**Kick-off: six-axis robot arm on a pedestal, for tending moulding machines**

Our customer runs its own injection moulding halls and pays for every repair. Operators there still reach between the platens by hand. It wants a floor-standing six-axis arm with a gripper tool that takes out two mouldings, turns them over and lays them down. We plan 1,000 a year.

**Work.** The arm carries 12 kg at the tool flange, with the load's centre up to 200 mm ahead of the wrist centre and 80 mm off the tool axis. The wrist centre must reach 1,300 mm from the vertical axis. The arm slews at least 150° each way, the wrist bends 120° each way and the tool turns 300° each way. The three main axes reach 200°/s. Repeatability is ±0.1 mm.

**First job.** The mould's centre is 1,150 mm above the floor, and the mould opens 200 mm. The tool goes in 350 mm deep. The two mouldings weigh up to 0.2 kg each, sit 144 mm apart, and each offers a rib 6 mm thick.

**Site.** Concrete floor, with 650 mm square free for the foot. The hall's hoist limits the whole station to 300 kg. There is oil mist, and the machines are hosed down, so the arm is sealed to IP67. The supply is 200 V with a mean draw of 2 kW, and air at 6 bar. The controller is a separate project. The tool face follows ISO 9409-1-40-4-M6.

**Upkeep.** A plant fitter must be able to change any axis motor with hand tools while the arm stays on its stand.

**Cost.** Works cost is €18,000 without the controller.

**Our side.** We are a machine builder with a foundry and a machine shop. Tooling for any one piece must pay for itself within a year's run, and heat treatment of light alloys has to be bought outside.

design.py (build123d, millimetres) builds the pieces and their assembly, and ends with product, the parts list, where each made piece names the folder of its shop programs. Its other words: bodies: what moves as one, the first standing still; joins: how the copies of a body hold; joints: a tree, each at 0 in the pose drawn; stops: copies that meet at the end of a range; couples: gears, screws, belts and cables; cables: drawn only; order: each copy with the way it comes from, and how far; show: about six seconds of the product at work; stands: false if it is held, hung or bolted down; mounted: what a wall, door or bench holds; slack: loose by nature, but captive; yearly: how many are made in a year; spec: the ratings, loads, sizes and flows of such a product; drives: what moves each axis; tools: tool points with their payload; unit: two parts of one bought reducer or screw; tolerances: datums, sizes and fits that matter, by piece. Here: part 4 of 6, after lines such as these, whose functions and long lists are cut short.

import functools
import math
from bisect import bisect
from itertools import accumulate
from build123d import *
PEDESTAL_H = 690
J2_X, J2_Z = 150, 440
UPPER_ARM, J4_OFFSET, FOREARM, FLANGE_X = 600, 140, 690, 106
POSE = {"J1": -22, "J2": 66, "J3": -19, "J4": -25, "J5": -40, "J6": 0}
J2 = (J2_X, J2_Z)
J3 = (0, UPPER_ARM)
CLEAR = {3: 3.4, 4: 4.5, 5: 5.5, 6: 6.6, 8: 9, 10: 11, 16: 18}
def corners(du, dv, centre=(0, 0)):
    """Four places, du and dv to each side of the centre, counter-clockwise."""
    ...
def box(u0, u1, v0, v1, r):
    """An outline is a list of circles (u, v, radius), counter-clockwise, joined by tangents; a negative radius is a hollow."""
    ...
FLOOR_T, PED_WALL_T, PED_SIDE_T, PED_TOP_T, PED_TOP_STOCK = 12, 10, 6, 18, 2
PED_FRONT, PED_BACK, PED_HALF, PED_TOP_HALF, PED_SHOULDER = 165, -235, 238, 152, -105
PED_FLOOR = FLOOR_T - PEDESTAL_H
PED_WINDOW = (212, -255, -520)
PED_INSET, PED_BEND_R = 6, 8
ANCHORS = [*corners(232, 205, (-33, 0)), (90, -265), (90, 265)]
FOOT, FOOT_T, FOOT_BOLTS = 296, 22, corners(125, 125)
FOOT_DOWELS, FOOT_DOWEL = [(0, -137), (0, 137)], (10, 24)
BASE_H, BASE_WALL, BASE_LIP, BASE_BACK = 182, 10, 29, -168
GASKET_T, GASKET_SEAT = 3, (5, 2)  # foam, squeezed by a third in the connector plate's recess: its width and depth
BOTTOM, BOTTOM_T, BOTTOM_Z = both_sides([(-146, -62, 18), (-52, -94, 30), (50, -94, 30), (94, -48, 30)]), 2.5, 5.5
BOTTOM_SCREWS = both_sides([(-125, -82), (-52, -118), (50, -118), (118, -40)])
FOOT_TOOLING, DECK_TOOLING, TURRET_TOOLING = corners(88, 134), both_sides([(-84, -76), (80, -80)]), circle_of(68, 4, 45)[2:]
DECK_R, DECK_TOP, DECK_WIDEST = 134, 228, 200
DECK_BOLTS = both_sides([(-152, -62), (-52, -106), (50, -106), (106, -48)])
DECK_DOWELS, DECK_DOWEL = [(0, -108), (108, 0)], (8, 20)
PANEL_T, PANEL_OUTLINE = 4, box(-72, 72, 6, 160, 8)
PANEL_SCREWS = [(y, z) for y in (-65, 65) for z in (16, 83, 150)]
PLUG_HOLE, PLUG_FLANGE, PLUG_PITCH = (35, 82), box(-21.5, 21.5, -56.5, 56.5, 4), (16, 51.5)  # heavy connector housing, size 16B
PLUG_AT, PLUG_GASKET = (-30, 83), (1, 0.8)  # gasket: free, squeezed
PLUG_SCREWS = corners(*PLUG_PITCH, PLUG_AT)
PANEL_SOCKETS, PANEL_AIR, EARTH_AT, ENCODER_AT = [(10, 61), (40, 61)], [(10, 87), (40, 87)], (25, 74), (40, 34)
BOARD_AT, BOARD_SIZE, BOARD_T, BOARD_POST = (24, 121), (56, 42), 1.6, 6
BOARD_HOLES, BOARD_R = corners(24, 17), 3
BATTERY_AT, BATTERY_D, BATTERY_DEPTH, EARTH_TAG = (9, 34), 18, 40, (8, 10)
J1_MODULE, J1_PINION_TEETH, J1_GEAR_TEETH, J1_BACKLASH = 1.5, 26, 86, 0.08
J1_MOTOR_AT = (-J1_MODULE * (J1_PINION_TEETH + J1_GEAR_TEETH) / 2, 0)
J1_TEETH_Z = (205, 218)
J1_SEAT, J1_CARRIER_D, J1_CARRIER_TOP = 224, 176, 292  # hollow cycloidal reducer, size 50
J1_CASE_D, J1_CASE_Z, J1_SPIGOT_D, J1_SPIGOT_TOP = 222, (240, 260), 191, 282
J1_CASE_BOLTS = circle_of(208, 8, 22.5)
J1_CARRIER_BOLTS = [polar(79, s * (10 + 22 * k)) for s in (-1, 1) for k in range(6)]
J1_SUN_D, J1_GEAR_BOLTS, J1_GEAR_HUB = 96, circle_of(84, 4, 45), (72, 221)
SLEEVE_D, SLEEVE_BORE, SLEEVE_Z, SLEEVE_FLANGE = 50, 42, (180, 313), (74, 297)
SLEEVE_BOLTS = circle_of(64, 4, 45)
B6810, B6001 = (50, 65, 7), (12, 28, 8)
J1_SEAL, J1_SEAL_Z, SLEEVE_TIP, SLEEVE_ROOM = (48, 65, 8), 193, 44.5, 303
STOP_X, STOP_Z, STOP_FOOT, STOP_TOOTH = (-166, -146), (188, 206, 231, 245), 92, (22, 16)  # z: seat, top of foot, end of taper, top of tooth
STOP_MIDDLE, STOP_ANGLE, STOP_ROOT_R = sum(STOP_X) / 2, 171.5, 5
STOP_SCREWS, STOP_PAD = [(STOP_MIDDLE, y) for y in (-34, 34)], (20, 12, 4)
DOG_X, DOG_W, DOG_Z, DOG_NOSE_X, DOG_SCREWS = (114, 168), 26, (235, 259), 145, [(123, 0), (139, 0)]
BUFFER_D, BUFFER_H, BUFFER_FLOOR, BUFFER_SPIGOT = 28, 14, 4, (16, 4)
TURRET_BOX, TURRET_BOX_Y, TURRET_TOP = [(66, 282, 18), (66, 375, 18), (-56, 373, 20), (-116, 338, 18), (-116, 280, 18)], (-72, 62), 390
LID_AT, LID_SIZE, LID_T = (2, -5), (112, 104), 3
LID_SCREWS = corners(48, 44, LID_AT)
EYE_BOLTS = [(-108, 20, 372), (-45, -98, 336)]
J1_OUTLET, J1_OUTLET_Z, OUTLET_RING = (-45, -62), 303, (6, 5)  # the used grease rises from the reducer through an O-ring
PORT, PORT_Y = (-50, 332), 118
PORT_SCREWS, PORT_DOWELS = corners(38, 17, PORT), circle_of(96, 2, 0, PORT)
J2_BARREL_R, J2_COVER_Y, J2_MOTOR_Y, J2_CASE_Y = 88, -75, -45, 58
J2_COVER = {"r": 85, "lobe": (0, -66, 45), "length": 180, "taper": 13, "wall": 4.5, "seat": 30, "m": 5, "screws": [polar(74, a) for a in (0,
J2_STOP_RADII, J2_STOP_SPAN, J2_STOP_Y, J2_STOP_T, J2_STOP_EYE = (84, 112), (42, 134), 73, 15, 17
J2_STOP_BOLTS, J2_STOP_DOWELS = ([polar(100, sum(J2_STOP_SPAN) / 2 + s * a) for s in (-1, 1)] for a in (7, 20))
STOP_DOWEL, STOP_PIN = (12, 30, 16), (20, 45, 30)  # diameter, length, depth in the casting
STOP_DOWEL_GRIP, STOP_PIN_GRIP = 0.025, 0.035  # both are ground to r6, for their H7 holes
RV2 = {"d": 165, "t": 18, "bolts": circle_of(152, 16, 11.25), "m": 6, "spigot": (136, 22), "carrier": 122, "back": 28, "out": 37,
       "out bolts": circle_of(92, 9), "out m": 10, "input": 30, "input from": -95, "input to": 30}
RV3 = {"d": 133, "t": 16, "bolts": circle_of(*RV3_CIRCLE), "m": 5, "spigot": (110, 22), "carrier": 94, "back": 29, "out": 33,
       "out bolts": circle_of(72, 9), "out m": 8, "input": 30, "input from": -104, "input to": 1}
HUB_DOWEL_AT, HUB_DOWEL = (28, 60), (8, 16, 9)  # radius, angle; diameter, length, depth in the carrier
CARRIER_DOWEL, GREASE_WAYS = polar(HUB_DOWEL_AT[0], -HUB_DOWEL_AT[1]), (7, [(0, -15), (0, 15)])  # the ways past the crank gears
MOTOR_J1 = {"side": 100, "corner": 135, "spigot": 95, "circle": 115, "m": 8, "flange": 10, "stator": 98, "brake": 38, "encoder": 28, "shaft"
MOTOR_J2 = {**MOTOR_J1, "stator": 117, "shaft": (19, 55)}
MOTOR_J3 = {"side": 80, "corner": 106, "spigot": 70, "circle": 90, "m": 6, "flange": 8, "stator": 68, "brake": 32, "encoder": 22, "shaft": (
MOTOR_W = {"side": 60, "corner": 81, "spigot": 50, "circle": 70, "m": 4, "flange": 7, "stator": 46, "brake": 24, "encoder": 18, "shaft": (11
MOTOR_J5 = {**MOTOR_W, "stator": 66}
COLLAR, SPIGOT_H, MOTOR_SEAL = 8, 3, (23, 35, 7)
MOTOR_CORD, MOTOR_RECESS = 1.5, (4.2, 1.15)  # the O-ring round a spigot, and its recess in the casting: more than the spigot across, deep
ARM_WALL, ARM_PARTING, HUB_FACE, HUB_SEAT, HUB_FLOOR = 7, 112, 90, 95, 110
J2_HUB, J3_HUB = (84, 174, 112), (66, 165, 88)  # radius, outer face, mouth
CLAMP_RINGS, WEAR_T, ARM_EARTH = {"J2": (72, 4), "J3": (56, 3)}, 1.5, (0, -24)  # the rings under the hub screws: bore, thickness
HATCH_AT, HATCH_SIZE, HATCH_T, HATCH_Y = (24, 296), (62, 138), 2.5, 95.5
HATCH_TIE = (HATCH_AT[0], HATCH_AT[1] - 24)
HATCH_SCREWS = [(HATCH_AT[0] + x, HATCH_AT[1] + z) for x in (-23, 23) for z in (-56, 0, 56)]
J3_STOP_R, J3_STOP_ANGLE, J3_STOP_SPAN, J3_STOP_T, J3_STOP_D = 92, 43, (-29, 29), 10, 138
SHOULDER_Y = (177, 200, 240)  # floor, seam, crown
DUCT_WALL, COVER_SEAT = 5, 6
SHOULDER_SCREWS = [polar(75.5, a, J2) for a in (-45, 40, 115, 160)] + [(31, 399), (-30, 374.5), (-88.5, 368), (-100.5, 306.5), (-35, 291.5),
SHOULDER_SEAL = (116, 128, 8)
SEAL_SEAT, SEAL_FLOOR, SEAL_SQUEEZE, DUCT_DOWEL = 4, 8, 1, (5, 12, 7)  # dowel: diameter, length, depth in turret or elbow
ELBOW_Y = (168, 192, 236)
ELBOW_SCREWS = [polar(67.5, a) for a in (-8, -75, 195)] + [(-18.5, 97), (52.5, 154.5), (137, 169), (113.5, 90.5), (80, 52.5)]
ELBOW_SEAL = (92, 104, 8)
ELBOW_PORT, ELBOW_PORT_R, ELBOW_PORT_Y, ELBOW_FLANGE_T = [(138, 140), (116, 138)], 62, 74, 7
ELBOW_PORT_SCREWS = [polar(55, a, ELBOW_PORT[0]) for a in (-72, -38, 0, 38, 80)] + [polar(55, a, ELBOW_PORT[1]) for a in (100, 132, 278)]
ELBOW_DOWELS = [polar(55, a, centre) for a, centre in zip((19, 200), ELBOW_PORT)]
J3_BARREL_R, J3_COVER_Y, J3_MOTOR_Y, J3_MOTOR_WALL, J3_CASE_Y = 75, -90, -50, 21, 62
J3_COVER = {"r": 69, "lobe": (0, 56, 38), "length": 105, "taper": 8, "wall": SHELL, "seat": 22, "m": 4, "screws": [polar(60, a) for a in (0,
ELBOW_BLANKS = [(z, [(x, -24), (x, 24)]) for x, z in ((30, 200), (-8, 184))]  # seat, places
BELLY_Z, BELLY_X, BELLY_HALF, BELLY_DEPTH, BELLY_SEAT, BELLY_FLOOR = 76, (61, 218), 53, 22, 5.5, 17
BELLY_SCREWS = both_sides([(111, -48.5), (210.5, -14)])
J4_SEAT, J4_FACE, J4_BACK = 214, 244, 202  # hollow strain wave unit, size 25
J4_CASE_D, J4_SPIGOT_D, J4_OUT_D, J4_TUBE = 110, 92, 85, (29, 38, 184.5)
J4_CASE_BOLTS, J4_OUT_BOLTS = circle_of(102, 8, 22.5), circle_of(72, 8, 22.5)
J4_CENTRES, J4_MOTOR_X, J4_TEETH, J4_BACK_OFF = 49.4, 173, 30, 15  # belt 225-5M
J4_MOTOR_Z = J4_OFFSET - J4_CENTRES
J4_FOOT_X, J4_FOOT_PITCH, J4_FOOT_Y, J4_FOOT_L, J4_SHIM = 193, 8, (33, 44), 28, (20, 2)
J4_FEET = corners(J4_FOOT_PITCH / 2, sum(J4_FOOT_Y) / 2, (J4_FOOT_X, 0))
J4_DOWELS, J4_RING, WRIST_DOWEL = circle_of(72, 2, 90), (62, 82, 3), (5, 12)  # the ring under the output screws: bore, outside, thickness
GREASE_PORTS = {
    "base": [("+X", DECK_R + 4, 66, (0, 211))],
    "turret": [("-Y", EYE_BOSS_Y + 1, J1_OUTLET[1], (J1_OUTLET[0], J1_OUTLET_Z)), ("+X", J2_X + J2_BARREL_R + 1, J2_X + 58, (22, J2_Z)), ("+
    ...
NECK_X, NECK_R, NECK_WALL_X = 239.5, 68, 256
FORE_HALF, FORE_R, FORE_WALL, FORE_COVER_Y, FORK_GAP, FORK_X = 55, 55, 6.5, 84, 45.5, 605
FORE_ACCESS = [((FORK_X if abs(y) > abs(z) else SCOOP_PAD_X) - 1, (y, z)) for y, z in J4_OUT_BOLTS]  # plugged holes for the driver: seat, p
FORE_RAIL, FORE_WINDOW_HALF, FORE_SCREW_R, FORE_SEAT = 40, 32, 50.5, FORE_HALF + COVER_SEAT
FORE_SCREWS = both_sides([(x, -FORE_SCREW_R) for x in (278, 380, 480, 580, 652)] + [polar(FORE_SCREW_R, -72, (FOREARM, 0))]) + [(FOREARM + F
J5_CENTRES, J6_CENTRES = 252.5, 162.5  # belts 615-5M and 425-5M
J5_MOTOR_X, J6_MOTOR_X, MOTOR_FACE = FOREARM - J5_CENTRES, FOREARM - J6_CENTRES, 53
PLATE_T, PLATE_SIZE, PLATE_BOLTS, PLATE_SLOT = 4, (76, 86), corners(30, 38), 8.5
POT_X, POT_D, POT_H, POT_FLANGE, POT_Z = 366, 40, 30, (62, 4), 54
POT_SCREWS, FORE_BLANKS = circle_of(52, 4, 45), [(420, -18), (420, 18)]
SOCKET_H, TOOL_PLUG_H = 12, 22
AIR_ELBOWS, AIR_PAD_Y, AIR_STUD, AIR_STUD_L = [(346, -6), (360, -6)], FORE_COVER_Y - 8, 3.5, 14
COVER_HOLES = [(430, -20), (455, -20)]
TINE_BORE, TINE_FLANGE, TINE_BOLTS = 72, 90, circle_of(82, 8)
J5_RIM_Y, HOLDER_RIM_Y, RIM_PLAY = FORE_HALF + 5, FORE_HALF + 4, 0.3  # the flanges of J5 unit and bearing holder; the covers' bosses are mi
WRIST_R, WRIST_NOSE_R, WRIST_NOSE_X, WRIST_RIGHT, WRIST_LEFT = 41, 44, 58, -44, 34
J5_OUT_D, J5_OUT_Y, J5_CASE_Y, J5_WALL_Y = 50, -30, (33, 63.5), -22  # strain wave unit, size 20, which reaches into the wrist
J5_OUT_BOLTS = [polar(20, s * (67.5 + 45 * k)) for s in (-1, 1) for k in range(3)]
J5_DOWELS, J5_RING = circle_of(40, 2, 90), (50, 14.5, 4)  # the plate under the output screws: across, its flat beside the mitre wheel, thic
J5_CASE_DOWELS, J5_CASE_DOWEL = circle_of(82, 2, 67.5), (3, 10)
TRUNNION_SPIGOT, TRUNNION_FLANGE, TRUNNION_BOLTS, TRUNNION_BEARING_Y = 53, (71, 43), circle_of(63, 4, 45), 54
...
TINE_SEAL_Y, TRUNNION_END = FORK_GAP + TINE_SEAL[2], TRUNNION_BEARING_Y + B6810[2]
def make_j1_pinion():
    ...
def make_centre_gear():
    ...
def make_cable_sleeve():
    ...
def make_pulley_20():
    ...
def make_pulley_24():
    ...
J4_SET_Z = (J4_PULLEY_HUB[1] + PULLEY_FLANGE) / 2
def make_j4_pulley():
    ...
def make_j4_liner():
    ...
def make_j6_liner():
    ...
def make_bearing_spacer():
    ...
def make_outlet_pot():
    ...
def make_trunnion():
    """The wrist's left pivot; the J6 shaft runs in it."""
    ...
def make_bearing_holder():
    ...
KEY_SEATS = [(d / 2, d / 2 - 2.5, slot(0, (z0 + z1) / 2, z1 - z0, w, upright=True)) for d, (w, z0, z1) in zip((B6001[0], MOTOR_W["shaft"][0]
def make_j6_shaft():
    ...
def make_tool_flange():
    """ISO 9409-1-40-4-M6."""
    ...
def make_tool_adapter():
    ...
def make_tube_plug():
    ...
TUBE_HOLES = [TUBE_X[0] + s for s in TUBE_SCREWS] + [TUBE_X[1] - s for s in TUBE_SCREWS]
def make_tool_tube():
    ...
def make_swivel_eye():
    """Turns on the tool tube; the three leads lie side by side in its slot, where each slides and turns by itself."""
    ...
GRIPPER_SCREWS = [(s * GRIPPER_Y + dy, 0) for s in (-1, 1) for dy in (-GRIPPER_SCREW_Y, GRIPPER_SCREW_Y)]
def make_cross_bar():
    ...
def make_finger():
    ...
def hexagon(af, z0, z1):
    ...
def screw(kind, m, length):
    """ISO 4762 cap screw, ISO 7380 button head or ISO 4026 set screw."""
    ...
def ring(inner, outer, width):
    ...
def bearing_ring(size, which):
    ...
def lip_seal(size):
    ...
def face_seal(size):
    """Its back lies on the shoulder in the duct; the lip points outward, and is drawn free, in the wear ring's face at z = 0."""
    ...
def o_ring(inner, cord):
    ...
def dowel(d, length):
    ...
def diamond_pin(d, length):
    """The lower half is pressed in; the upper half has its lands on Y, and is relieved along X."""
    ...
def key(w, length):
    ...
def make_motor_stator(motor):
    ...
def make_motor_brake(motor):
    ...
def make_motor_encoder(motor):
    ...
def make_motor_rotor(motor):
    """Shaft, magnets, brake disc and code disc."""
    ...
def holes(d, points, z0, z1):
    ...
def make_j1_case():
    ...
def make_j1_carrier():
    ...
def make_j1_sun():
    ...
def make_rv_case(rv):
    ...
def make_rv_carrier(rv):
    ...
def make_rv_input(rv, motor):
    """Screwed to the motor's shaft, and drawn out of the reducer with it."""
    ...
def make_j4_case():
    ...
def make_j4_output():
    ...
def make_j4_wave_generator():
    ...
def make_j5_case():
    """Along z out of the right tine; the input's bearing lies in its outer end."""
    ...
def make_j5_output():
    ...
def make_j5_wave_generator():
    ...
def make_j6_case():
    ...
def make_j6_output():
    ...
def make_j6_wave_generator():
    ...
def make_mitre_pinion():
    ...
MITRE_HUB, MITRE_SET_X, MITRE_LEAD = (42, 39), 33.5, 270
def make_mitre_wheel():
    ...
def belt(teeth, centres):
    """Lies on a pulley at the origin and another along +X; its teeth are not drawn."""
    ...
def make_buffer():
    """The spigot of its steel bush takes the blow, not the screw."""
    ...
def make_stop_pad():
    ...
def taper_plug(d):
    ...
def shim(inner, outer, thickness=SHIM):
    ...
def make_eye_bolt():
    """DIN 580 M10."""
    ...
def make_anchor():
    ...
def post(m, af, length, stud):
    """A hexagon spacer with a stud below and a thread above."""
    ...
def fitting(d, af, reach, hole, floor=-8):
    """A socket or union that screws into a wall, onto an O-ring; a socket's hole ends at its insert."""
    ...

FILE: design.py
def make_main_connector():
    w, h = PLUG_HOLE
    with BuildPart() as piece:
        add([prism(PLUG_FLANGE, "+Z", 0, 5), prism(box(-w / 2, w / 2, -h / 2, h / 2, 4), "+Z", 5, 28), prism(box(1 - w / 2, w / 2 - 1, 1 - h / 2, h / 2 - 1, 4), "+Z", -PANEL_T - 4, 0)])
        add(holes(CLEAR[4], corners(*PLUG_PITCH), 0, 5) + [prism(box(3 - w / 2, w / 2 - 3, 3 - h / 2, h / 2 - 3, 3), "+Z", 14, 28)], mode=Mode.SUBTRACT)
    return piece.part


def make_connector_gasket():
    w, h = PLUG_HOLE
    return plate(flat_face(PLUG_FLANGE, [(CLEAR[4], corners(*PLUG_PITCH))], [box(-w / 2, w / 2, -h / 2, h / 2, 4)]), PLUG_GASKET[0])


def make_battery():
    """The holder screws into the connector plate onto an O-ring; the cell comes out by its cap, from outside."""
    with BuildPart() as piece:
        revolve(half_section(stepped([(BATTERY_D, -BATTERY_DEPTH, -8), (20, -8, 0), (22, 0, 10), (24, 10, 22)])), Axis.Z)
        add(hexagon(24, 0, 4))
        add([rod(23.8, "+Z", 0, 1.2, bore=20), block(-8, 8, -1, 1, 20, 22)], mode=Mode.SUBTRACT)
    return piece.part


def make_earth_terminal():
    """A ring on its toothed washer, with the crimp barrel bent up."""
    with BuildPart() as piece:
        add([prism([(0, 0, 4.5), (-EARTH_TAG[0], 0, 2.5)], "+Z", 0, 2), rod(4.5, "+Z", 2, EARTH_TAG[1], (-EARTH_TAG[0], 0))])
        add(rod(4.3, "+Z", 0, 2), mode=Mode.SUBTRACT)
    return piece.part


def make_tool_plug():
    """Its coupling nut stands on the socket, at z = 0."""
    return turned([(0, -8), (6, -8), (6, 0), (7.5, 0), (7.5, 8), (6.5, 9), (6, 16), (4, TOOL_PLUG_H), (0, TOOL_PLUG_H)])


def make_sensor_splitter():
    return plate(flat_face(SPLITTER, [(CLEAR[4], [(0, 0)])]), SPLITTER_H)


def cable_bush(bore, seat):
    """Opens along one side; its flange lies on z = 0, and the hole squeezes it onto the bundle."""
    return turned(stepped([(seat + 0.4, -BUSH_L, 0), (seat + 6, 0, BUSH_FLANGE)], [(bore, -BUSH_L, BUSH_FLANGE)]))


def make_tie_mount():
    """A saddle that is screwed down at the origin, with its tie round the bundle, which runs along X."""
    with BuildPart() as piece:
        add([prism(box(-6, TIE_REACH + 6, -6, 6, 3), "+Z", 0, 2), block(TIE_REACH - 4, TIE_REACH + 4, -6, 6, 2, 7), rod(TIE_BORE + 2.4, "+X", TIE_REACH - 2.4, TIE_REACH + 2.4, (0, TIE_HEIGHT))])
        add([rod(TIE_BORE, "+X", 0, 2 * TIE_REACH, (0, TIE_HEIGHT)), rod(CLEAR[4], "+Z", 0, 2)], mode=Mode.SUBTRACT)
    return piece.part


def make_elbow_connector():
    """Socket and plugs, mated, along +X; the socket stands on its two ears."""
    (length, w, h), (along, aside, ear) = JUNCTION_SIZE, JUNCTION_EARS
    housing = box(-w / 2, w / 2, TIE_HEIGHT - h / 2, TIE_HEIGHT + h / 2, 4)
    with BuildPart() as piece:
        add([prism(housing, "+X", 0, length / 2), prism(inset(housing, 1), "+X", length / 2, length), prism(slot(along, 0, 2 * aside + 10, 10, upright=True), "+Z", 0, ear)])
        add(holes(CLEAR[4], [(along, -aside), (along, aside)], 0, ear), mode=Mode.SUBTRACT)
    return piece.part


def make_hatch_standoff():
    d, length = STANDOFF
    return turned(stepped([(d + 0.1, 0, HATCH_T), (d, HATCH_T, length)], c=0.2)).cut(rod(4, "+Z", length - 9, length))


def make_air_stud():
    with BuildPart() as piece:
        add([rod(5, "+Z", -AIR_STUD, 0), hexagon(8, 0, 4), rod(7.8, "+Z", 4, AIR_STUD_L)])
        add([rod(2.5, "+Z", -AIR_STUD, 4), rod(4, "+Z", 4, AIR_STUD_L)], mode=Mode.SUBTRACT)
    return piece.part


def make_air_elbow():
    with BuildPart() as piece:
        add([rod(5, "+Z", -AIR_STUD, 0), hexagon(8, 0, 4), rod(9, "+Z", 4, 15), rod(9.5, "+X", 0, 20, (0, 10))])
        add([rod(2.5, "+Z", -AIR_STUD, 10), rod(4, "+X", -1, 20, (0, 10))], mode=Mode.SUBTRACT)
    return piece.part


def make_gripper_body():
    """Along +X from its mounting face; the jaws slide in the T-slot across its nose."""
    (length, w, h), (deep, _, across), end = GRIPPER_SIZE, JAW_GUIDE, JAW_Y + JAW_GUIDE[1] / 2 + JAW_STROKE
    with BuildPart() as piece:
        add(prism(box(-w / 2, w / 2, -h / 2, h / 2, 3), "+X", 0, length))
        add([block(length - 4, length, -end, end, -JAW_SIZE[2] / 2 - 0.05, JAW_SIZE[2] / 2 + 0.05), block(length - deep - 0.05, length - 3.95, -end, end, -across / 2 - 0.05, across / 2 + 0.05)], mode=Mode.SUBTRACT)
        add([rod(5, "+X", 0, 10, (y, 0)) for y in (-GRIPPER_SCREW_Y, GRIPPER_SCREW_Y)], mode=Mode.SUBTRACT)
        add(rod(5, "+Y", w / 2 - 6, w / 2, (GRIPPER_PORT_X, 0)), mode=Mode.SUBTRACT)
        add(rod(8, "+Z", h / 2, h / 2 + 9, (GRIPPER_SWITCH_X, 0)))
    return piece.part


def make_gripper_jaw():
    (length, w, h), (deep, guide, across) = JAW_SIZE, JAW_GUIDE
    with BuildPart() as piece:
        add([block(0, length, -w / 2, w / 2, -h / 2, h / 2), block(-4, 0, -guide / 2, guide / 2, -h / 2, h / 2), block(-deep, -4, -guide / 2, guide / 2, -across / 2, across / 2)])
        add([rod(CLEAR[3], "+Y", -w, w, (2 + x, 0)) for x in FINGER_HOLES], mode=Mode.SUBTRACT)
    return piece.part


def make_cable_tie():
    with BuildPart() as piece:
        bundle = [(0, 0, TUBE_D / 2), (0, TUBE_D / 2, 8)]
        extrude(Face(outline(inset(bundle, -1.2), "+X", -2), [outline(bundle, "+X", -2)]), 4, dir=(1, 0, 0))
        add([block(-3, 3, -3, 3, -TUBE_D / 2 - 5, -TUBE_D / 2 - 0.5)])
    return piece.part


def make_retaining_ring():
    return ring(*RETAINER).cut(block(-RETAINER_GAP / 2, RETAINER_GAP / 2, -RETAINER[1], 0, 0, RETAINER[2]))


def make_bar_tie():
    """Round the cross bar and the lead on top of it."""
    (x, d), half = BAR_LEAD, BAR_SIZE[1] / 2
    bundle = [(0, -half), (BAR_T, -half), (BAR_T, half), (x + d / 2, half + d), (x - d / 2, half + d), (0, half)]
    with BuildPart() as piece:
        add([prism([(*p, 1.2) for p in bundle], "+Y", -2, 2), block(BAR_T / 2 - 3, BAR_T / 2 + 3, -3, 3, -half - 5, -half - 0.5)])
        extrude(polygon(bundle, "+Y"), 2, both=True, mode=Mode.SUBTRACT)
    return piece.part


# ================================================================ frames
BASE = Pos(0, 0, PEDESTAL_H) * Rot(0, 0, -90)
TURRET = BASE * Rot(0, 0, POSE["J1"])
ARM = TURRET * Pos(J2_X, 0, J2_Z) * Rot(0, POSE["J2"], 0)
ELBOW = ARM * Pos(0, 0, UPPER_ARM) * Rot(0, POSE["J3"], 0)
FORE = ELBOW * Pos(0, 0, J4_OFFSET) * Rot(POSE["J4"], 0, 0)
WRIST = FORE * Pos(FOREARM, 0, 0) * Rot(0, POSE["J5"], 0)
TOOL = WRIST * Rot(POSE["J6"], 0, 0)
FRAMES = {"base": BASE, "turret": TURRET, "upper arm": ARM, "elbow": ELBOW, "forearm": FORE, "wrist": WRIST, "flange": TOOL}

MOTORS = {  # size, place of its flange, body that carries it
    "J1": (MOTOR_J1, BASE * at("+Z", BASE_H, *J1_MOTOR_AT), "base"),
    "J2": (MOTOR_J2, TURRET * at("+Y", J2_MOTOR_Y, *J2, 90), "turret"),
    "J3": (MOTOR_J3, ELBOW * at("+Y", J3_MOTOR_Y, 0, 0, -90), "elbow"),
    "J4": (MOTOR_W, ELBOW * at("+X", J4_MOTOR_X, 0, J4_MOTOR_Z), "elbow"),
    "J5": (MOTOR_J5, FORE * at("-Y", -MOTOR_FACE, J5_MOTOR_X, 0, 180), "forearm"),
    "J6": (MOTOR_W, FORE * at("+Y", MOTOR_FACE, J6_MOTOR_X, 0, 180), "forearm"),
}
M1, M2, M3, M4, M5, M6 = (place for _, place, _ in MOTORS.values())
J1_ROTOR = M1 * Rot(0, 0, 180 / J1_PINION_TEETH)
J2_CASE, J2_OUT = TURRET * at("+Y", J2_CASE_Y, *J2), ARM * at("+Y", J2_CASE_Y)
J3_CASE, J3_OUT = ELBOW * at("+Y", J3_CASE_Y), ARM * at("+Y", J3_CASE_Y, *J3)
J4_UNIT, J4_OUT = ELBOW * at("+X", 0, *J4), FORE * at("+X", 0)
J5_UNIT, J5_OUT = FORE * at("-Y", 0, FOREARM, 0), WRIST * at("-Y", 0)
J5_LEFT, TRUNNION = FORE * at("+Y", 0, FOREARM, 0), WRIST * at("+Y", 0)
J6_UNIT, J6_OUT = WRIST * at("+X", 0), TOOL * at("+X", 0)
J6_INPUT = J6_UNIT * Rot(0, 0, 180 / MITRE_TEETH)
J4_PULLEY = J4_UNIT * Pos(0, 0, J4_TUBE[2] + J4_PULLEY_L) * Rot(180, 0, -90)
PULLEYS = {"J4 motor": M4 * Pos(0, 0, COLLAR), "J5 motor": M5 * Pos(0, 0, COLLAR), "J6 motor": M6 * Pos(0, 0, COLLAR), "J5 input": J5_UNIT * Pos(0, 0, PULLEY_Y), "J6 shaft": TRUNNION * Pos(0, 0, PULLEY_Y)}
BELT_Z = PULLEY_HUB[1] + PULLEY_FLANGE + 0.5
GREASE_PLUGS = [(link, FRAMES[link] * at(side, seat, *centre)) for link, ports in GREASE_PORTS.items() for side, seat, _, centre in ports]
ACCESS_PLUGS = [("forearm", FORE * at("+X", seat, *centre)) for seat, centre in FORE_ACCESS]
STOP_PADS = [BASE * at(side, sign(side) * STOP_TOOTH[1] / 2, STOP_MIDDLE, STOP_Z[3] - STOP_PAD[1] / 2) for side in ("+Y", "-Y")]
J2_STOP = TURRET * at("+Y", J2_STOP_Y, *J2, 180)
DUCT_SEATS = [(TURRET, PORT_Y, PORT_DOWELS), (ELBOW, ELBOW_PORT_Y, ELBOW_DOWELS)]
ARM_TERMINAL, TOOL_SOCKET = ARM * at("+Y", HUB_FLOOR, *ARM_EARTH, 90), FORE * Pos(POT_X, 0, POT_Z + POT_H)
SPLITTER_PLACE = TOOL * Pos(BAR_X + BAR_T / 2, 0, BAR_SIZE[1] / 2)
PANEL_IN = BASE_BACK - GASKET_SEAT[1]
PANEL_OUT = PANEL_IN - PANEL_T
PLUG_FACE = PANEL_OUT - PLUG_GASKET[1]
CLAMP_Z = BASE_H - POST_L - CLAMP_T
TIE_MOUNT, JUNCTION = ARM * at("+Y", ARM_TIE_Y, *HATCH_TIE, 90), ELBOW * at("+Y", JUNCTION_Y, *JUNCTION_AT, -JUNCTION_ANGLE)
GRIPPER_PORTS = [(BAR_X + BAR_T + GRIPPER_PORT_X, g * GRIPPER_Y + GRIPPER_SIZE[1] / 2) for g in (-1, 1)]
JAWS = [(g, s) for g in (-1, 1) for s in (-1, 1)]
JAW_NAMES = [f"jaw {k + 1}" for k in range(len(JAWS))]
EYE_NAMES = [f"eye {k + 1}" for k in range(len(EYES))]
FRAMES.update(dict.fromkeys(EYE_NAMES, TOOL))


def row(body, frame, side, level, points, m, length, kind="ISO4762"):
    return body, (kind, m, length), [frame * p for p in seats(side, level, points)]


def motor_row(joint, length):
    motor, place, body = MOTORS[joint]
    return row(body, place, "-Z", -motor["flange"], motor_bolts(motor), motor["m"], length)


# Cap screws are class 12.9. All are set with threadlocker, and those whose holes pass through a wall with thread sealant
SCREWS = {  # body, size, places
    "Foot bolt": row("base", BASE, "+Z", FOOT_T + 3, FOOT_BOLTS, 16, 45),
    "Base top screw": row("base", BASE, "+Z", DECK_TOP - 9, DECK_BOLTS, 8, 50),
    "J1 carrier screw": row("base", BASE, "-Z", BASE_H, J1_CARRIER_BOLTS, 8, 55),
    "J1 motor screw": motor_row("J1", 20),
    "J1 buffer screw": row("base", BASE, "+Z", STOP_Z[1], STOP_SCREWS, 10, 40),
    "Harness plate screw": row("base", BASE, "-Z", CLAMP_Z, CLAMP_POSTS, 5, 10),
    "Bottom cover screw": row("base", BASE, "-Z", BOTTOM_Z - BOTTOM_T, BOTTOM_SCREWS, 4, 8, "ISO7380"),
    "Connector plate screw": row("base", BASE, "-X", PANEL_OUT, PANEL_SCREWS, 5, 12),
    "Connector screw": row("base", BASE, "-X", PLUG_FACE - 5, PLUG_SCREWS, 4, 10),
    "Earth screw": row("base", BASE, "+X", PANEL_IN + 2, [EARTH_AT], 4, 6),
    "Board screw": row("base", BASE, "+X", PANEL_IN + BOARD_POST + BOARD_T, moved(BOARD_HOLES, BOARD_AT), 3, 6),
    "J1 pinion screw": row("J1 motor", BASE, "+Z", J1_WASHER_Z + 2, [J1_MOTOR_AT], 6, 16),
    "Centre gear screw": row("J1 input", BASE, "-Z", J1_TEETH_Z[0] + 5.5, J1_GEAR_BOLTS, 5, 16),
    "Sleeve screw": row("turret", TURRET, "+Z", SLEEVE_FLANGE[1], SLEEVE_BOLTS, 4, 12),
    "J1 case screw": row("turret", TURRET, "-Z", J1_CASE_Z[0], J1_CASE_BOLTS, 10, 35),
    "J1 stop screw": row("turret", TURRET, "-Z", DOG_Z[0] + 8.5, DOG_SCREWS, 8, 30),
    "Lid screw": row("turret", TURRET, "+Z", TURRET_TOP + LID_T, LID_SCREWS, 4, 10),
    "J2 case screw": row("turret", TURRET, "+Y", J2_CASE_Y + RV2["t"], moved(RV2["bolts"], J2), 6, 30),
    "J2 stop screw": row("turret", J2_STOP, "+Z", J2_STOP_T - 8.5, J2_STOP_BOLTS, 8, 25),
    "J2 motor screw": motor_row("J2", 25),
    "J2 cover screw": row("turret", TURRET, "-Y", J2_COVER_Y - J2_COVER["seat"], moved(J2_COVER["screws"], J2), 5, 40),
    "Shoulder duct screw": row("turret", TURRET, "+Y", PORT_SEAT_Y + CLAMP_T, PORT_SCREWS, 6, 20),
    "Shoulder cover screw": row("turret", TURRET, "+Y", SHOULDER_Y[1] + COVER_SEAT, SHOULDER_SCREWS, 4, 14),
    "J2 input screw": row("J2 motor", J2_CASE, "+Z", RV2["input to"], [(0, 0)], 6, 90),
    "J2 hub screw": row("upper arm", ARM, "+Y", HUB_FLOOR + CLAMP_RINGS["J2"][1], RV2["out bolts"], 10, 35),
    "J3 hub screw": row("upper arm", ARM, "+Y", HUB_FLOOR + CLAMP_RINGS["J3"][1], moved(RV3["out bolts"], J3), 8, 30),
    "Arm earth screw": row("upper arm", ARM_TERMINAL, "+Z", 2, [(0, 0)], 4, 8),
    "Arm buffer screw": row("upper arm", ARM, "-Y", HUB_FACE - BUFFER_FLOOR, [J3_BUFFER], 8, 20),
    "Arm tie screw": row("upper arm", TIE_MOUNT, "+Z", 2, [(0, 0)], 4, 8, "ISO7380"),
    "Elbow connector screw": row("elbow", ELBOW, "+Y", JUNCTION_Y + JUNCTION_EARS[2], JUNCTION_SCREWS, 4, 10),
    "Hatch screw": row("upper arm", ARM, "-Y", HATCH_Y - HATCH_T, HATCH_SCREWS, 4, 8, "ISO7380"),
    "J3 case screw": row("elbow", ELBOW, "+Y", J3_CASE_Y + RV3["t"] + J3_STOP_T - 5.5, RV3["bolts"], 5, 35),
    "J3 motor screw": motor_row("J3", 20),
    "J3 cover screw": row("elbow", ELBOW, "-Y", J3_COVER_Y - J3_COVER["seat"], J3_COVER["screws"], 4, 30),
    "J3 input screw": row("J3 motor", J3_CASE, "+Z", RV3["input to"], [(0, 0)], 6, 90),
    "Elbow duct screw": row("elbow", ELBOW, "+Y", ELBOW_PORT_Y + ELBOW_FLANGE_T, ELBOW_PORT_SCREWS, 5, 16, "ISO7380"),
    "Elbow cover screw": row("elbow", ELBOW, "+Y", ELBOW_Y[1] + COVER_SEAT, ELBOW_SCREWS, 4, 14),
    "J4 cover screw": row("elbow", ELBOW, "-Z", BELLY_Z - BELLY_SEAT, BELLY_SCREWS, 4, 12, "ISO7380"),
    "Elbow blanking screw": ("elbow", ("ISO7380", 5, 6), [ELBOW * p for seat, places in ELBOW_BLANKS for p in seats("+Z", seat, places)]),
    "J4 case screw": row("elbow", J4_UNIT, "+Z", J4_SEAT + 8, J4_CASE_BOLTS, 4, 16),
    "J4 plate screw": row("elbow", ELBOW, "-Z", BELLY_Z - J4_SHIM[1] - PLATE_T, J4_FEET, 4, 14),
    "J4 motor screw": motor_row("J4", 12),
    "J4 set screw": ("J4 input", ("ISO4026", 3, 6), [J4_PULLEY * at(side, J4_TUBE[1] / 2 - SET_FLAT + 6, 0, J4_SET_Z) for side in ("+X", "+Y")]),
    "J4 output screw": row("forearm", J4_OUT, "+Z", NECK_WALL_X + J4_RING[2], J4_OUT_BOLTS, 5, 25),
    "J5 case screw": row("forearm", J5_UNIT, "+Z", J5_RIM_Y, TINE_BOLTS, 3, 12),
    "Holder screw": row("forearm", J5_LEFT, "+Z", HOLDER_RIM_Y, TINE_BOLTS, 3, 12),
    "J5 motor screw": motor_row("J5", 12),
    "J6 motor screw": motor_row("J6", 12),
    "J5 plate screw": row("forearm", M5, "+Z", PLATE_T, PLATE_BOLTS, 4, 12),
    "J6 plate screw": row("forearm", M6, "+Z", PLATE_T, PLATE_BOLTS, 4, 12),
    "Left cover screw": row("forearm", FORE, "+Y", FORE_SEAT, FORE_SCREWS, 4, 14),
    "Right cover screw": row("forearm", FORE, "-Y", -FORE_SEAT, FORE_SCREWS, 4, 14),
    "Left blanking screw": row("forearm", FORE, "+Y", FORE_COVER_Y, COVER_HOLES, 3, 4, "ISO7380"),
    "Right blanking screw": row("forearm", FORE, "-Y", -FORE_COVER_Y, COVER_HOLES, 3, 4, "ISO7380"),
    "Pot screw": row("forearm", FORE, "+Z", POT_Z + POT_FLANGE[1], moved(POT_SCREWS, (POT_X, 0)), 4, 10),
    "Top blanking screw": row("forearm", FORE, "+Z", FORE_R, FORE_BLANKS, 4, 6, "ISO7380"),
    **{name + " end screw": row(name, place, "+Z", PULLEY_L + (END_WASHER_T if name == "J4 motor" else RIM_T), [(0, 0)], 4, 12, "ISO7380") for name, place in PULLEYS.items()},
    "J5 output screw": row("wrist", WRIST, "+Y", J5_WALL_Y + J5_RING[2], J5_OUT_BOLTS, 5, 20),
    "Trunnion screw": row("wrist", TRUNNION, "+Z", TRUNNION_FLANGE[1] - 3.5, TRUNNION_BOLTS, 3, 12),
    "J6 case screw": row("wrist", J6_UNIT, "+Z", J6_RING_X[0] - 5, J6_CASE_BOLTS, 3, 20),
    "Mitre set screw": ("J6 input", ("ISO4026", 4, 6), [J6_INPUT * at(side, J6_TUBE[1] / 2 - SET_FLAT + 6, 0, MITRE_SET_X) for side in ("+X", "+Y")]),
    "Flange screw": row("flange", J6_OUT, "+Z", FLANGE_RIM_X - 4.5, J6_OUT_BOLTS, 4, 12),
    "Adapter screw": row("flange", J6_OUT, "+Z", TUBE_X[0] - 6.5, TOOL_BOLTS, 6, 14),
    "Tube screw": row("flange", TOOL, "-Z", -TUBE_D / 2, [(x, 0) for x in TUBE_HOLES], 5, 12, "ISO7380"),
    "Bar screw": row("flange", TOOL, "+X", BAR_X + BAR_T, BAR_SCREWS, 4, 20),
    "Gripper screw": row("flange", TOOL, "-X", BAR_X, GRIPPER_SCREWS, 5, 16),
    "Splitter screw": row("flange", SPLITTER_PLACE, "+Z", SPLITTER_H, [(0, 0)], 4, 16, "ISO7380"),
    **{f"Finger {k + 1} screw": row(JAW_NAMES[k], TOOL, "+Y" if s > 0 else "-Y", g * GRIPPER_Y + s * (JAW_Y + JAW_SIZE[1] / 2), [(JAW_X + 2 + x, 0) for x in FINGER_HOLES], 3, 12) for k, (g, s) in enumerate(JAWS)},
}


def screws(name):
    return [place * screw(*SCREWS[name][1]) for place in SCREWS[name][2]]


def pinned(frame, face, length, points, head=1):
    """Places of diamond pins in a face, relieved toward the frame's axis; head: the way along z in which their heads stand out."""
    return [frame * Pos(u, v, face - head * length / 2) * Rot(0, 0, math.degrees(math.atan2(v, u))) * Rot(90 - 90 * head, 0, 0) for u, v in points]


def second_pin(side, level, points):
    """Place of the diamond pin at the second point, relieved toward the round dowel at the first."""
    first, second = (spot(side, level, *p) for p in points)
    return Plane(second, x_dir=first - second, z_dir=spot(side, sign(side))).location


def copies(piece, places):
    return [place * piece for place in places]


if __name__ == "__main__":
    assembly = Compound(children=[
        BASE * Pos(0, 0, -PEDESTAL_H) * make_floor_plate(),  # Floor plate-1
        *copies(make_pedestal_wall(), [BASE * at("+X", x) for x in (PED_INNER[1], PED_BACK)]),  # Pedestal wall
        *copies(make_pedestal_side(), [BASE * Plane((PED_MIDDLE, s * (PED_HALF - PED_INSET), PED_FLOOR), (s, 0, 0), (0, -s, 0)).location for s in (1, -1)]),  # Pedestal side
        BASE * Pos(PED_MIDDLE, 0, PED_WINDOW[2] - PED_SIDE_T) * make_pedestal_shelf(),  # Pedestal shelf-1
        BASE * Pos(0, 0, -PED_TOP_T) * make_pedestal_top(),  # Pedestal top-1
        *copies(make_anchor(), [BASE * p for p in seats("+Z", PED_FLOOR, ANCHORS)]),  # Anchor
        BASE * at("+Z", -FOOT_DOWEL[1] / 2, *FOOT_DOWELS[0]) * dowel(*FOOT_DOWEL),  # Foot dowel-1
        BASE * second_pin("+Z", -FOOT_DOWEL[1] / 2, FOOT_DOWELS) * diamond_pin(*FOOT_DOWEL),  # Foot diamond pin-1
        BASE * make_base(),  # Base-1
        BASE * make_base_top(),  # Base top-1
        BASE * Pos(0, 0, BOTTOM_Z - BOTTOM_T) * make_bottom_cover(),  # Bottom cover-1
        BASE * at("+Z", BASE_H - DECK_DOWEL[1] / 2, *DECK_DOWELS[0]) * dowel(*DECK_DOWEL),  # Base dowel-1
        BASE * second_pin("+Z", BASE_H - DECK_DOWEL[1] / 2, DECK_DOWELS) * diamond_pin(*DECK_DOWEL),  # Base diamond pin-1
        *copies(dowel(8, 10), [BASE * Pos(*p, DECK_WIDEST) for p in DECK_TOOLING]),  # Sealing plug
        BASE * at("+X", PANEL_OUT) * make_connector_plate(),  # Connector plate-1
        BASE * at("-X", PLUG_FACE, *PLUG_AT) * make_main_connector(),  # Main connector-1
        BASE * at("-X", PANEL_OUT, *PLUG_AT) * make_connector_gasket(),  # Connector gasket-1
        *copies(o_ring(16, 1.5), [BASE * p for p in seats("-X", PANEL_OUT - 0.6, PANEL_SOCKETS)]),  # Socket O-ring
        *copies(o_ring(12, 1.5), [*(BASE * p for p in seats("-X", PANEL_OUT - 0.6, PANEL_AIR)), TOOL_SOCKET * Pos(0, 0, 0.6)]),  # Union O-ring
        *copies(o_ring(20, 1.5), [BASE * p for p in seats("-X", PANEL_OUT - 0.6, [ENCODER_AT, BATTERY_AT])]),  # Panel O-ring
        BASE * at("-X", PANEL_OUT, *ENCODER_AT) * fitting(20, 25, 22, 19, floor=8),  # Encoder socket-1
        *copies(fitting(16, 22, 18, 14, floor=8), [BASE * p for p in seats("-X", PANEL_OUT, PANEL_SOCKETS)]),  # Panel socket
        *copies(fitting(12, 17, 16, 4), [BASE * p for p in seats("-X", PANEL_OUT, PANEL_AIR)]),  # Air union
        *copies(post(3, 5.5, BOARD_POST, 4), [BASE * p for p in seats("+X", PANEL_IN, moved(BOARD_HOLES, BOARD_AT))]),  # Board post
        BASE * at("+X", PANEL_IN + BOARD_POST, *BOARD_AT) * make_battery_board(),  # Battery board-1
        BASE * at("-X", PANEL_OUT, *BATTERY_AT) * make_battery(),  # Battery-1
        *copies(make_earth_terminal(), [BASE * at("+X", PANEL_IN, *EARTH_AT), ARM_TERMINAL]),  # Earth terminal
        BASE * at("+X", BASE_BACK - GASKET_T) * make_panel_gasket(),  # Panel gasket-1
        *copies(post(5, 8, POST_L, 8), [BASE * p for p in seats("-Z", BASE_H, CLAMP_POSTS)]),  # Harness post
        BASE * Pos(0, 0, CLAMP_Z) * make_base_harness_plate(),  # Base harness plate-1
        BASE * at("-Z", CLAMP_Z, *J1_BUSH) * cable_bush(*BUSHES["J1"]),  # J1 bush-1
        TURRET * at("-Y", PORT_SEAT_Y + CLAMP_T) * make_port_harness_plate(),  # Port harness plate-1
        TURRET * at("+Y", PORT_SEAT_Y + CLAMP_T, *PORT_BUSH) * cable_bush(*BUSHES["Port"]),  # Port bush-1
        ARM * at("+Y", HATCH_Y - HATCH_T, *HATCH_TIE) * make_hatch_standoff(),  # Hatch standoff-1
        TIE_MOUNT * make_tie_mount(),  # Tie mount-1
        JUNCTION * make_elbow_connector(),  # Elbow connector-1
        FORE * at("+X", NECK_WALL_X) * cable_bush(*BUSHES["J4"]),  # J4 bush-1
        BASE * at("+X", STOP_X[0]) * make_j1_stop_block(),  # J1 stop block-1
        *copies(make_stop_pad(), STOP_PADS),  # Stop pad
        TURRET * make_j1_stop_dog(),  # J1 stop dog-1
        ARM * at("-Y", HUB_FACE, *J3_BUFFER) * make_buffer(),  # Buffer-1
        ARM * at("-Y", HUB_FACE + STOP_PIN[2], *J2_BUFFER) * dowel(STOP_PIN[0] + STOP_PIN_GRIP, STOP_PIN[1]),  # Stop pin-1
        ARM * at("-Y", HUB_FACE, *J2_BUFFER) * ring(STOP_PIN[0] - 0.4, BUFFER_D, BUFFER_H),  # Stop tyre-1
        *copies(taper_plug(8), [place for _, place in GREASE_PLUGS]),  # Grease plug
        *copies(taper_plug(10), [place for _, place in ACCESS_PLUGS]),  # Access plug
        TURRET * Pos(*J1_OUTLET, J1_CARRIER_TOP + 1) * o_ring(*OUTLET_RING),  # Outlet O-ring-1
        M1 * make_motor_stator(MOTOR_J1),  # J1 stator-1
        M1 * make_motor_brake(MOTOR_J1),  # J1 brake-1
        M1 * make_motor_encoder(MOTOR_J1),  # J1 encoder-1
        J1_ROTOR * make_motor_rotor(MOTOR_J1),  # J1 rotor-1
        M1 * Pos(0, 0, SPIGOT_H - MOTOR_SEAL[2]) * lip_seal(MOTOR_SEAL),  # J1 oil seal-1
        *copies(o_ring(MOTOR_J1["spigot"] + 1, MOTOR_CORD), [m * Pos(0, 0, MOTOR_RECESS[1] / 2) for m in (M1, M2)]),  # Motor O-ring
        J1_ROTOR * Pos(0, 0, -BASE_H) * make_j1_pinion(),  # J1 pinion-1
        M1 * Pos(0, 0, J1_WASHER_Z - BASE_H) * ring(6.6, 22, 2),  # Pinion washer-1
        BASE * make_centre_gear(),  # Centre gear-1
        BASE * make_j1_sun(),  # J1 sun-1
        BASE * make_j1_carrier(),  # J1 carrier-1

        TURRET * make_j1_case(),  # J1 case-1
        TURRET * make_cable_sleeve(),  # Cable sleeve-1
        BASE * Pos(0, 0, J1_SEAL_Z) * lip_seal(J1_SEAL),  # J1 seal-1
        *copies(bearing_ring(B6810, "inner"), [BASE * Pos(0, 0, J1_GEAR_HUB[1] - B6810[2]), TRUNNION * Pos(0, 0, TRUNNION_BEARING_Y)]),  # 6810 inner ring
        *copies(bearing_ring(B6810, "outer"), [BASE * Pos(0, 0, J1_GEAR_HUB[1] - B6810[2]), TRUNNION * Pos(0, 0, TRUNNION_BEARING_Y)]),  # 6810 outer ring
        TURRET * make_turret(),  # Turret-1
        TURRET * at("+Z", TURRET_TOP, *LID_AT) * make_turret_lid(),  # Turret lid-1
        *copies(make_eye_bolt(), [TURRET * Pos(*p) for p in EYE_BOLTS]),  # Eye bolt
        M2 * make_motor_stator(MOTOR_J2),  # J2 stator-1
        M2 * make_motor_brake(MOTOR_J2),  # J2 brake-1
        M2 * make_motor_encoder(MOTOR_J2),  # J2 encoder-1
        M2 * make_motor_rotor(MOTOR_J2),  # J2 rotor-1
        M2 * Pos(0, 0, SPIGOT_H - MOTOR_SEAL[2]) * lip_seal(MOTOR_SEAL),  # J2 oil seal-1
        J2_CASE * Rot(0, 0, 90) * make_rv_input(RV2, MOTOR_J2),  # J2 input gear-1
        J2_CASE * make_rv_case(RV2),  # J2 case-1
        J2_OUT * make_rv_carrier(RV2),  # J2 carrier-1
        J2_STOP * make_j2_stop_block(),  # J2 stop block-1
        *copies(dowel(STOP_DOWEL[0] + STOP_DOWEL_GRIP, STOP_DOWEL[1]), [J2_STOP * Pos(*p, -STOP_DOWEL[2]) for p in J2_STOP_DOWELS]),  # Stop dowel
        TURRET * Pos(J2_X, J2_COVER_Y, J2_Z) * Rot(0, 0, 180) * make_j2_motor_cover(),  # J2 motor cover-1
        TURRET * make_shoulder_duct(),  # Shoulder duct-1
        TURRET * make_shoulder_cover(),  # Shoulder cover-1
        TURRET * at("+Y", J2_HUB[1], *J2) * face_seal(SHOULDER_SEAL),  # Shoulder seal-1
        ARM * make_upper_arm(),  # Upper arm-1
        *copies(dowel(*HUB_DOWEL[:2]), [out * Pos(*CARRIER_DOWEL, rv["out"] - HUB_DOWEL[2]) for out, rv in ((J2_OUT, RV2), (J3_OUT, RV3))]),  # Hub dowel
        ARM * at("+Y", HUB_FLOOR) * make_j2_clamp_ring(),  # J2 clamp ring-1
        ARM * at("+Y", HUB_FLOOR, *J3) * make_j3_clamp_ring(),  # J3 clamp ring-1
        ARM * at("+Y", J2_HUB[1] - WEAR_T) * make_shoulder_wear_ring(),  # Shoulder wear ring-1
        ARM * at("+Y", J3_HUB[1] - WEAR_T, *J3) * make_elbow_wear_ring(),  # Elbow wear ring-1
        *copies(dowel(*DUCT_DOWEL[:2]), [link * at("+Y", y - DUCT_DOWEL[2], *places[0]) for link, y, places in DUCT_SEATS]),  # Duct dowel
        *copies(diamond_pin(*DUCT_DOWEL[:2]), [link * second_pin("+Y", y - DUCT_DOWEL[2], places) for link, y, places in DUCT_SEATS]),  # Duct diamond pin
        ARM * at("-Y", HATCH_Y, *HATCH_AT) * make_arm_hatch(),  # Arm hatch-1
        ELBOW * make_elbow(),  # Elbow-1
        M3 * make_motor_stator(MOTOR_J3),  # J3 stator-1
        M3 * make_motor_brake(MOTOR_J3),  # J3 brake-1
        M3 * make_motor_encoder(MOTOR_J3),  # J3 encoder-1
        M3 * make_motor_rotor(MOTOR_J3),  # J3 rotor-1
        M3 * Pos(0, 0, SPIGOT_H - MOTOR_SEAL[2]) * lip_seal(MOTOR_SEAL),  # J3 oil seal-1
        M3 * Pos(0, 0, MOTOR_RECESS[1] / 2) * o_ring(MOTOR_J3["spigot"] + 1, MOTOR_CORD),  # J3 O-ring-1
        J3_CASE * Rot(0, 0, -90) * make_rv_input(RV3, MOTOR_J3),  # J3 input gear-1
        J3_CASE * make_rv_case(RV3),  # J3 case-1
        J3_OUT * make_rv_carrier(RV3),  # J3 carrier-1
        J3_CASE * Pos(0, 0, RV3["t"]) * Rot(0, 0, -J3_STOP_ANGLE) * make_j3_stop_plate(),  # J3 stop plate-1
        ELBOW * Pos(0, J3_COVER_Y, 0) * Rot(0, 0, 180) * make_j3_motor_cover(),  # J3 motor cover-1
        ELBOW * make_elbow_duct(),  # Elbow duct-1
        ELBOW * make_elbow_duct_cover(),  # Elbow duct cover-1
        ELBOW * at("+Y", J3_HUB[1]) * face_seal(ELBOW_SEAL),  # Elbow seal-1
        ELBOW * make_j4_motor_cover(),  # J4 motor cover-1
        *copies(make_motor_stator(MOTOR_W), [M4, M6]),  # Wrist stator
        *copies(make_motor_brake(MOTOR_W), [M4, M6]),  # Wrist brake
        *copies(make_motor_encoder(MOTOR_W), [M4, M6]),  # Wrist encoder
        *copies(make_motor_rotor(MOTOR_W), [M4, M6]),  # Wrist rotor
        M5 * make_motor_stator(MOTOR_J5),  # J5 stator-1
        M5 * make_motor_brake(MOTOR_J5),  # J5 brake-1
        M5 * make_motor_encoder(MOTOR_J5),  # J5 encoder-1
        M5 * make_motor_rotor(MOTOR_J5),  # J5 rotor-1
        M4 * make_j4_motor_plate(),  # J4 motor plate-1
        *copies(make_j4_shim(), [ELBOW * Pos(J4_FOOT_X, s * sum(J4_FOOT_Y) / 2, BELLY_Z - J4_SHIM[1]) for s in (-1, 1)]),  # J4 shim
        *copies(make_wrist_motor_plate(), [M5, M6]),  # Wrist motor plate
        PULLEYS["J5 input"] * make_pulley_24(),  # Pulley 24-1
        *copies(make_pulley_20(), [PULLEYS[name] for name in ("J5 motor", "J6 motor", "J6 shaft", "J4 motor")]),  # Pulley 20
        *copies(make_pulley_rim(), [p * Pos(0, 0, PULLEY_L) for name, p in PULLEYS.items() if name != "J4 motor"]),  # Pulley rim
        PULLEYS["J4 motor"] * Pos(0, 0, PULLEY_L) * ring(4.3, 20, END_WASHER_T),  # Pulley washer-1
        J4_PULLEY * make_j4_pulley(),  # J4 pulley-1
        PULLEYS["J4 motor"] * Pos(0, 0, BELT_Z) * Rot(0, 0, 90) * belt((20, J4_TEETH), J4_CENTRES),  # J4 belt-1
        PULLEYS["J5 motor"] * Pos(0, 0, BELT_Z) * Rot(0, 0, 180) * belt((20, 24), J5_CENTRES),  # J5 belt-1
        PULLEYS["J6 motor"] * Pos(0, 0, BELT_Z) * Rot(0, 0, 180) * belt((20, 20), J6_CENTRES),  # J6 belt-1
        J4_UNIT * make_j4_case(),  # J4 case-1
        J4_UNIT * make_j4_wave_generator(),  # J4 wave generator-1
        J4_OUT * make_j4_output(),  # J4 output-1
        J4_OUT * make_j4_liner(),  # J4 liner-1
        *copies(make_j4_clamp_ring(), [J4_OUT * at("+Z", NECK_WALL_X, turn=a) for a in (0, 180)]),  # J4 clamp ring
        *copies(diamond_pin(*WRIST_DOWEL), pinned(J4_OUT, J4_FACE, WRIST_DOWEL[1], J4_DOWELS, -1) + pinned(J5_OUT, -J5_OUT_Y, WRIST_DOWEL[1], J5_DOWELS)),  # Wrist dowel
        FORE * make_forearm(),  # Forearm-1
        FORE * make_left_forearm_cover(),  # Left forearm cover-1
        FORE * make_right_forearm_cover(),  # Right forearm cover-1
        FORE * Pos(POT_X, 0, POT_Z) * make_outlet_pot(),  # Outlet pot-1
        TOOL_SOCKET * fitting(12, 17, SOCKET_H, 12, floor=3.5),  # Tool socket-1
        TOOL_SOCKET * Pos(0, 0, SOCKET_H) * make_tool_plug(),  # Tool plug-1
        *copies(make_air_elbow(), [*(FORE * at("+Y", FORE_COVER_Y, *p, -90) for p in AIR_ELBOWS), *(TOOL * at("+Y", y, x, 0, -90) for x, y in GRIPPER_PORTS)]),  # Air elbow
        *copies(make_air_stud(), [FORE * p for p in seats("-Y", AIR_PAD_Y, AIR_ELBOWS)]),  # Air stud
        J5_UNIT * make_j5_case(),  # J5 case-1
        J5_UNIT * make_j5_wave_generator(),  # J5 wave generator-1
        J5_OUT * make_j5_output(),  # J5 output-1
        *copies(diamond_pin(*J5_CASE_DOWEL), pinned(J5_UNIT, FORE_HALF, J5_CASE_DOWEL[1], J5_CASE_DOWELS)),  # J5 case dowel
        WRIST * at("+Y", J5_WALL_Y) * make_j5_clamp_plate(),  # J5 clamp plate-1
        J5_LEFT * make_bearing_holder(),  # Bearing holder-1
        J5_LEFT * at("-Z", TINE_SEAL_Y) * lip_seal(TINE_SEAL),  # Tine seal-1
        WRIST * make_wrist_housing(),  # Wrist housing-1
        TRUNNION * make_trunnion(),  # Trunnion-1
        TRUNNION * make_j6_shaft(),  # J6 shaft-1
        *copies(bearing_ring(B6001, "inner"), [TRUNNION * Pos(0, 0, y) for y in (MITRE_BACK, SECOND_BEARING_Y)]),  # 6001 inner ring
        *copies(bearing_ring(B6001, "outer"), [TRUNNION * Pos(0, 0, y) for y in (MITRE_BACK, SECOND_BEARING_Y)]),  # 6001 outer ring
        TRUNNION * Pos(0, 0, MITRE_BACK + B6001[2]) * make_bearing_spacer(),  # Bearing spacer-1
        TRUNNION * at("-Z", SHAFT_SEAL_Y) * lip_seal(SHAFT_SEAL),  # Shaft seal-1
        TRUNNION * Pos(KEY_SEATS[0][1], 0, sum(SHAFT_KEYS[0][1:]) / 2) * key(4, 12),  # Mitre key-1
        TRUNNION * Pos(KEY_SEATS[1][1], 0, sum(SHAFT_KEYS[1][1:]) / 2) * key(4, 10),  # Pulley key-1
        TRUNNION * make_mitre_pinion(),  # Mitre pinion-1
        J6_INPUT * make_mitre_wheel(),  # Mitre wheel-1
        TRUNNION * Pos(0, 0, MITRE_BACK - PINION_SHIM) * shim(B6001[0] + 0.1, 16, PINION_SHIM),  # Pinion shim-1
        J6_INPUT * Pos(0, 0, J6_TUBE[2] - SHIM) * shim(J6_TUBE[0], J6_TUBE[1] - 0.1),  # Wheel shim-1
        J6_INPUT * make_j6_wave_generator(),  # J6 wave generator-1
        J6_UNIT * make_j6_case(),  # J6 case-1
        J6_OUT * make_j6_output(),  # J6 output-1
        J6_OUT * make_j6_liner(),  # J6 liner-1
        J6_OUT * Pos(0, 0, J6_LINER_X - 0.65 * J6_O_RING[1]) * o_ring(*J6_O_RING),  # Liner O-ring-1
        *copies(diamond_pin(*FLANGE_PIN), pinned(J6_OUT, J6_FACE, FLANGE_PIN[1], [J6_DOWEL], -1)),  # Flange dowel
        WRIST * at("+X", 8 - WRIST_R - WRIST_SEAL[2]) * lip_seal(WRIST_SEAL),  # Wrist seal-1
        J6_OUT * make_tool_flange(),  # Tool flange-1
        *copies(diamond_pin(*TOOL_PIN), pinned(J6_OUT, FLANGE_X, TOOL_PIN[1], [TOOL_DOWEL], -1)),  # Tool dowel
        J6_OUT * Pos(0, 0, FLANGE_X) * make_tool_adapter(),  # Tool adapter-1
        TOOL * make_tool_tube(),  # Tool tube-1
        J6_OUT * Pos(0, 0, TUBE_X[1]) * make_tube_plug(),  # Tube plug-1
        TOOL * Pos(BAR_X, 0, 0) * make_cross_bar(),  # Cross bar-1
        SPLITTER_PLACE * make_sensor_splitter(),  # Sensor splitter-1
        *copies(make_gripper_body(), [TOOL * Pos(BAR_X + BAR_T, g * GRIPPER_Y, 0) for g in (-1, 1)]),  # Gripper body
        *copies(make_gripper_jaw(), [TOOL * Pos(JAW_X, g * GRIPPER_Y + s * JAW_Y, 0) for g, s in JAWS]),  # Gripper jaw
        *copies(make_finger(), [TOOL * Pos(JAW_X + 2, g * GRIPPER_Y + s * (JAW_Y - JAW_SIZE[1] / 2 - FINGER_SIZE[1] / 2), 0) for g, s in JAWS]),  # Finger
        *copies(make_swivel_eye(), [TOOL * at("+X", x - EYE_T / 2) for x in EYES]),  # Swivel eye
        *copies(make_retaining_ring(), [TOOL * at("+X", x - RETAINER[2] / 2) for x in RETAINERS]),  # Retaining ring
        TOOL * Pos(TIE_X, 0, 0) * make_cable_tie(),  # Cable tie-1
        *copies(make_bar_tie(), [TOOL * Pos(BAR_X, y, 0) for y in BAR_TIES]),  # Bar tie
        *screws("Foot bolt"),  # Foot bolt
        *screws("Base top screw"),  # Base top screw
        *screws("J1 carrier screw"),  # J1 carrier screw
        *screws("J1 motor screw"),  # J1 motor screw
        *screws("J1 buffer screw"),  # J1 buffer screw
        *screws("Harness plate screw"),  # Harness plate screw
        *screws("Bottom cover screw"),  # Bottom cover screw
        *screws("Connector plate screw"),  # Connector plate screw
        *screws("Connector screw"),  # Connector screw
        *screws("Earth screw"),  # Earth screw
        *screws("Board screw"),  # Board screw
        *screws("J1 pinion screw"),  # J1 pinion screw
        *screws("Centre gear screw"),  # Centre gear screw
        *screws("Sleeve screw"),  # Sleeve screw
        *screws("J1 case screw"),  # J1 case screw
        *screws("J1 stop screw"),  # J1 stop screw
        *screws("Lid screw"),  # Lid screw
        *screws("J2 case screw"),  # J2 case screw
        *screws("J2 stop screw"),  # J2 stop screw
        *screws("J2 motor screw"),  # J2 motor screw
        *screws("J2 cover screw"),  # J2 cover screw
        *screws("Shoulder duct screw"),  # Shoulder duct screw
        *screws("Shoulder cover screw"),  # Shoulder cover screw
        *screws("J2 input screw"),  # J2 input screw
        *screws("J2 hub screw"),  # J2 hub screw
        *screws("J3 hub screw"),  # J3 hub screw
        *screws("Arm earth screw"),  # Arm earth screw
        *screws("Arm buffer screw"),  # Arm buffer screw
        *screws("Arm tie screw"),  # Arm tie screw
        *screws("Elbow connector screw"),  # Elbow connector screw
        *screws("Hatch screw"),  # Hatch screw
        *screws("J3 case screw"),  # J3 case screw
        *screws("J3 motor screw"),  # J3 motor screw
        *screws("J3 cover screw"),  # J3 cover screw
        *screws("J3 input screw"),  # J3 input screw
        *screws("Elbow duct screw"),  # Elbow duct screw
        *screws("Elbow cover screw"),  # Elbow cover screw
        *screws("J4 cover screw"),  # J4 cover screw
        *screws("Elbow blanking screw"),  # Elbow blanking screw
        *screws("J4 case screw"),  # J4 case screw
        *screws("J4 plate screw"),  # J4 plate screw
        *screws("J4 motor screw"),  # J4 motor screw
        *screws("J4 set screw"),  # J4 set screw
        *screws("J4 output screw"),  # J4 output screw
        *screws("J5 case screw"),  # J5 case screw
        *screws("Holder screw"),  # Holder screw
        *screws("J5 motor screw"),  # J5 motor screw
        *screws("J6 motor screw"),  # J6 motor screw
        *screws("J5 plate screw"),  # J5 plate screw
        *screws("J6 plate screw"),  # J6 plate screw
        *screws("Left cover screw"),  # Left cover screw
        *screws("Right cover screw"),  # Right cover screw
        *screws("Left blanking screw"),  # Left blanking screw
        *screws("Right blanking screw"),  # Right blanking screw
        *screws("Pot screw"),  # Pot screw
        *screws("Top blanking screw"),  # Top blanking screw
        *screws("J4 motor end screw"),  # J4 motor end screw
        *screws("J5 motor end screw"),  # J5 motor end screw
        *screws("J6 motor end screw"),  # J6 motor end screw
        *screws("J5 input end screw"),  # J5 input end screw
        *screws("J6 shaft end screw"),  # J6 shaft end screw
        *screws("J5 output screw"),  # J5 output screw
        *screws("Trunnion screw"),  # Trunnion screw
        *screws("J6 case screw"),  # J6 case screw
        *screws("Mitre set screw"),  # Mitre set screw
        *screws("Flange screw"),  # Flange screw
        *screws("Adapter screw"),  # Adapter screw
        *screws("Tube screw"),  # Tube screw
        *screws("Bar screw"),  # Bar screw
        *screws("Gripper screw"),  # Gripper screw
        *screws("Splitter screw"),  # Splitter screw
        *screws("Finger 1 screw"),  # Finger 1 screw
        *screws("Finger 2 screw"),  # Finger 2 screw
        *screws("Finger 3 screw"),  # Finger 3 screw
        *screws("Finger 4 screw"),  # Finger 4 screw
    ])


# ================================================================ product
def every(*names):
    """Copies by name: "Pin" is Pin-1 or a whole row of screws, "Pin-2" that copy, ("Pin", 3) the first three."""
    out = []
    for name in names:
        name, count = name if isinstance(name, tuple) else (name, len(SCREWS[name][2]) if name in SCREWS else 1)
        out += [name] if name.rpartition("-")[2].isdigit() else [f"{name}-{k + 1}" for k in range(count)]
    return out


def where(frame, *point):
    return [round(v, 4) for v in (frame * Pos(*point)).position]


def way(frame, *direction):
    return [round(v, 6) for v in (frame * Pos(*direction)).position - frame.position]


def made(name, material, finish, **more):
    return {name: {"folder": name.lower().replace(" ", "_"), "material": material, "finish": finish, **more}}


def bought(name, what, finish="steel", **more):
    return {name: {"bought": what, "finish": finish, **more}}


PIN_PAIR = ("dowel", "diamond pin")


def bought_pin(name, size):
    return bought(name, f"hardened diamond dowel pin {size[0]}x{size[1]}, shank ground to r6")
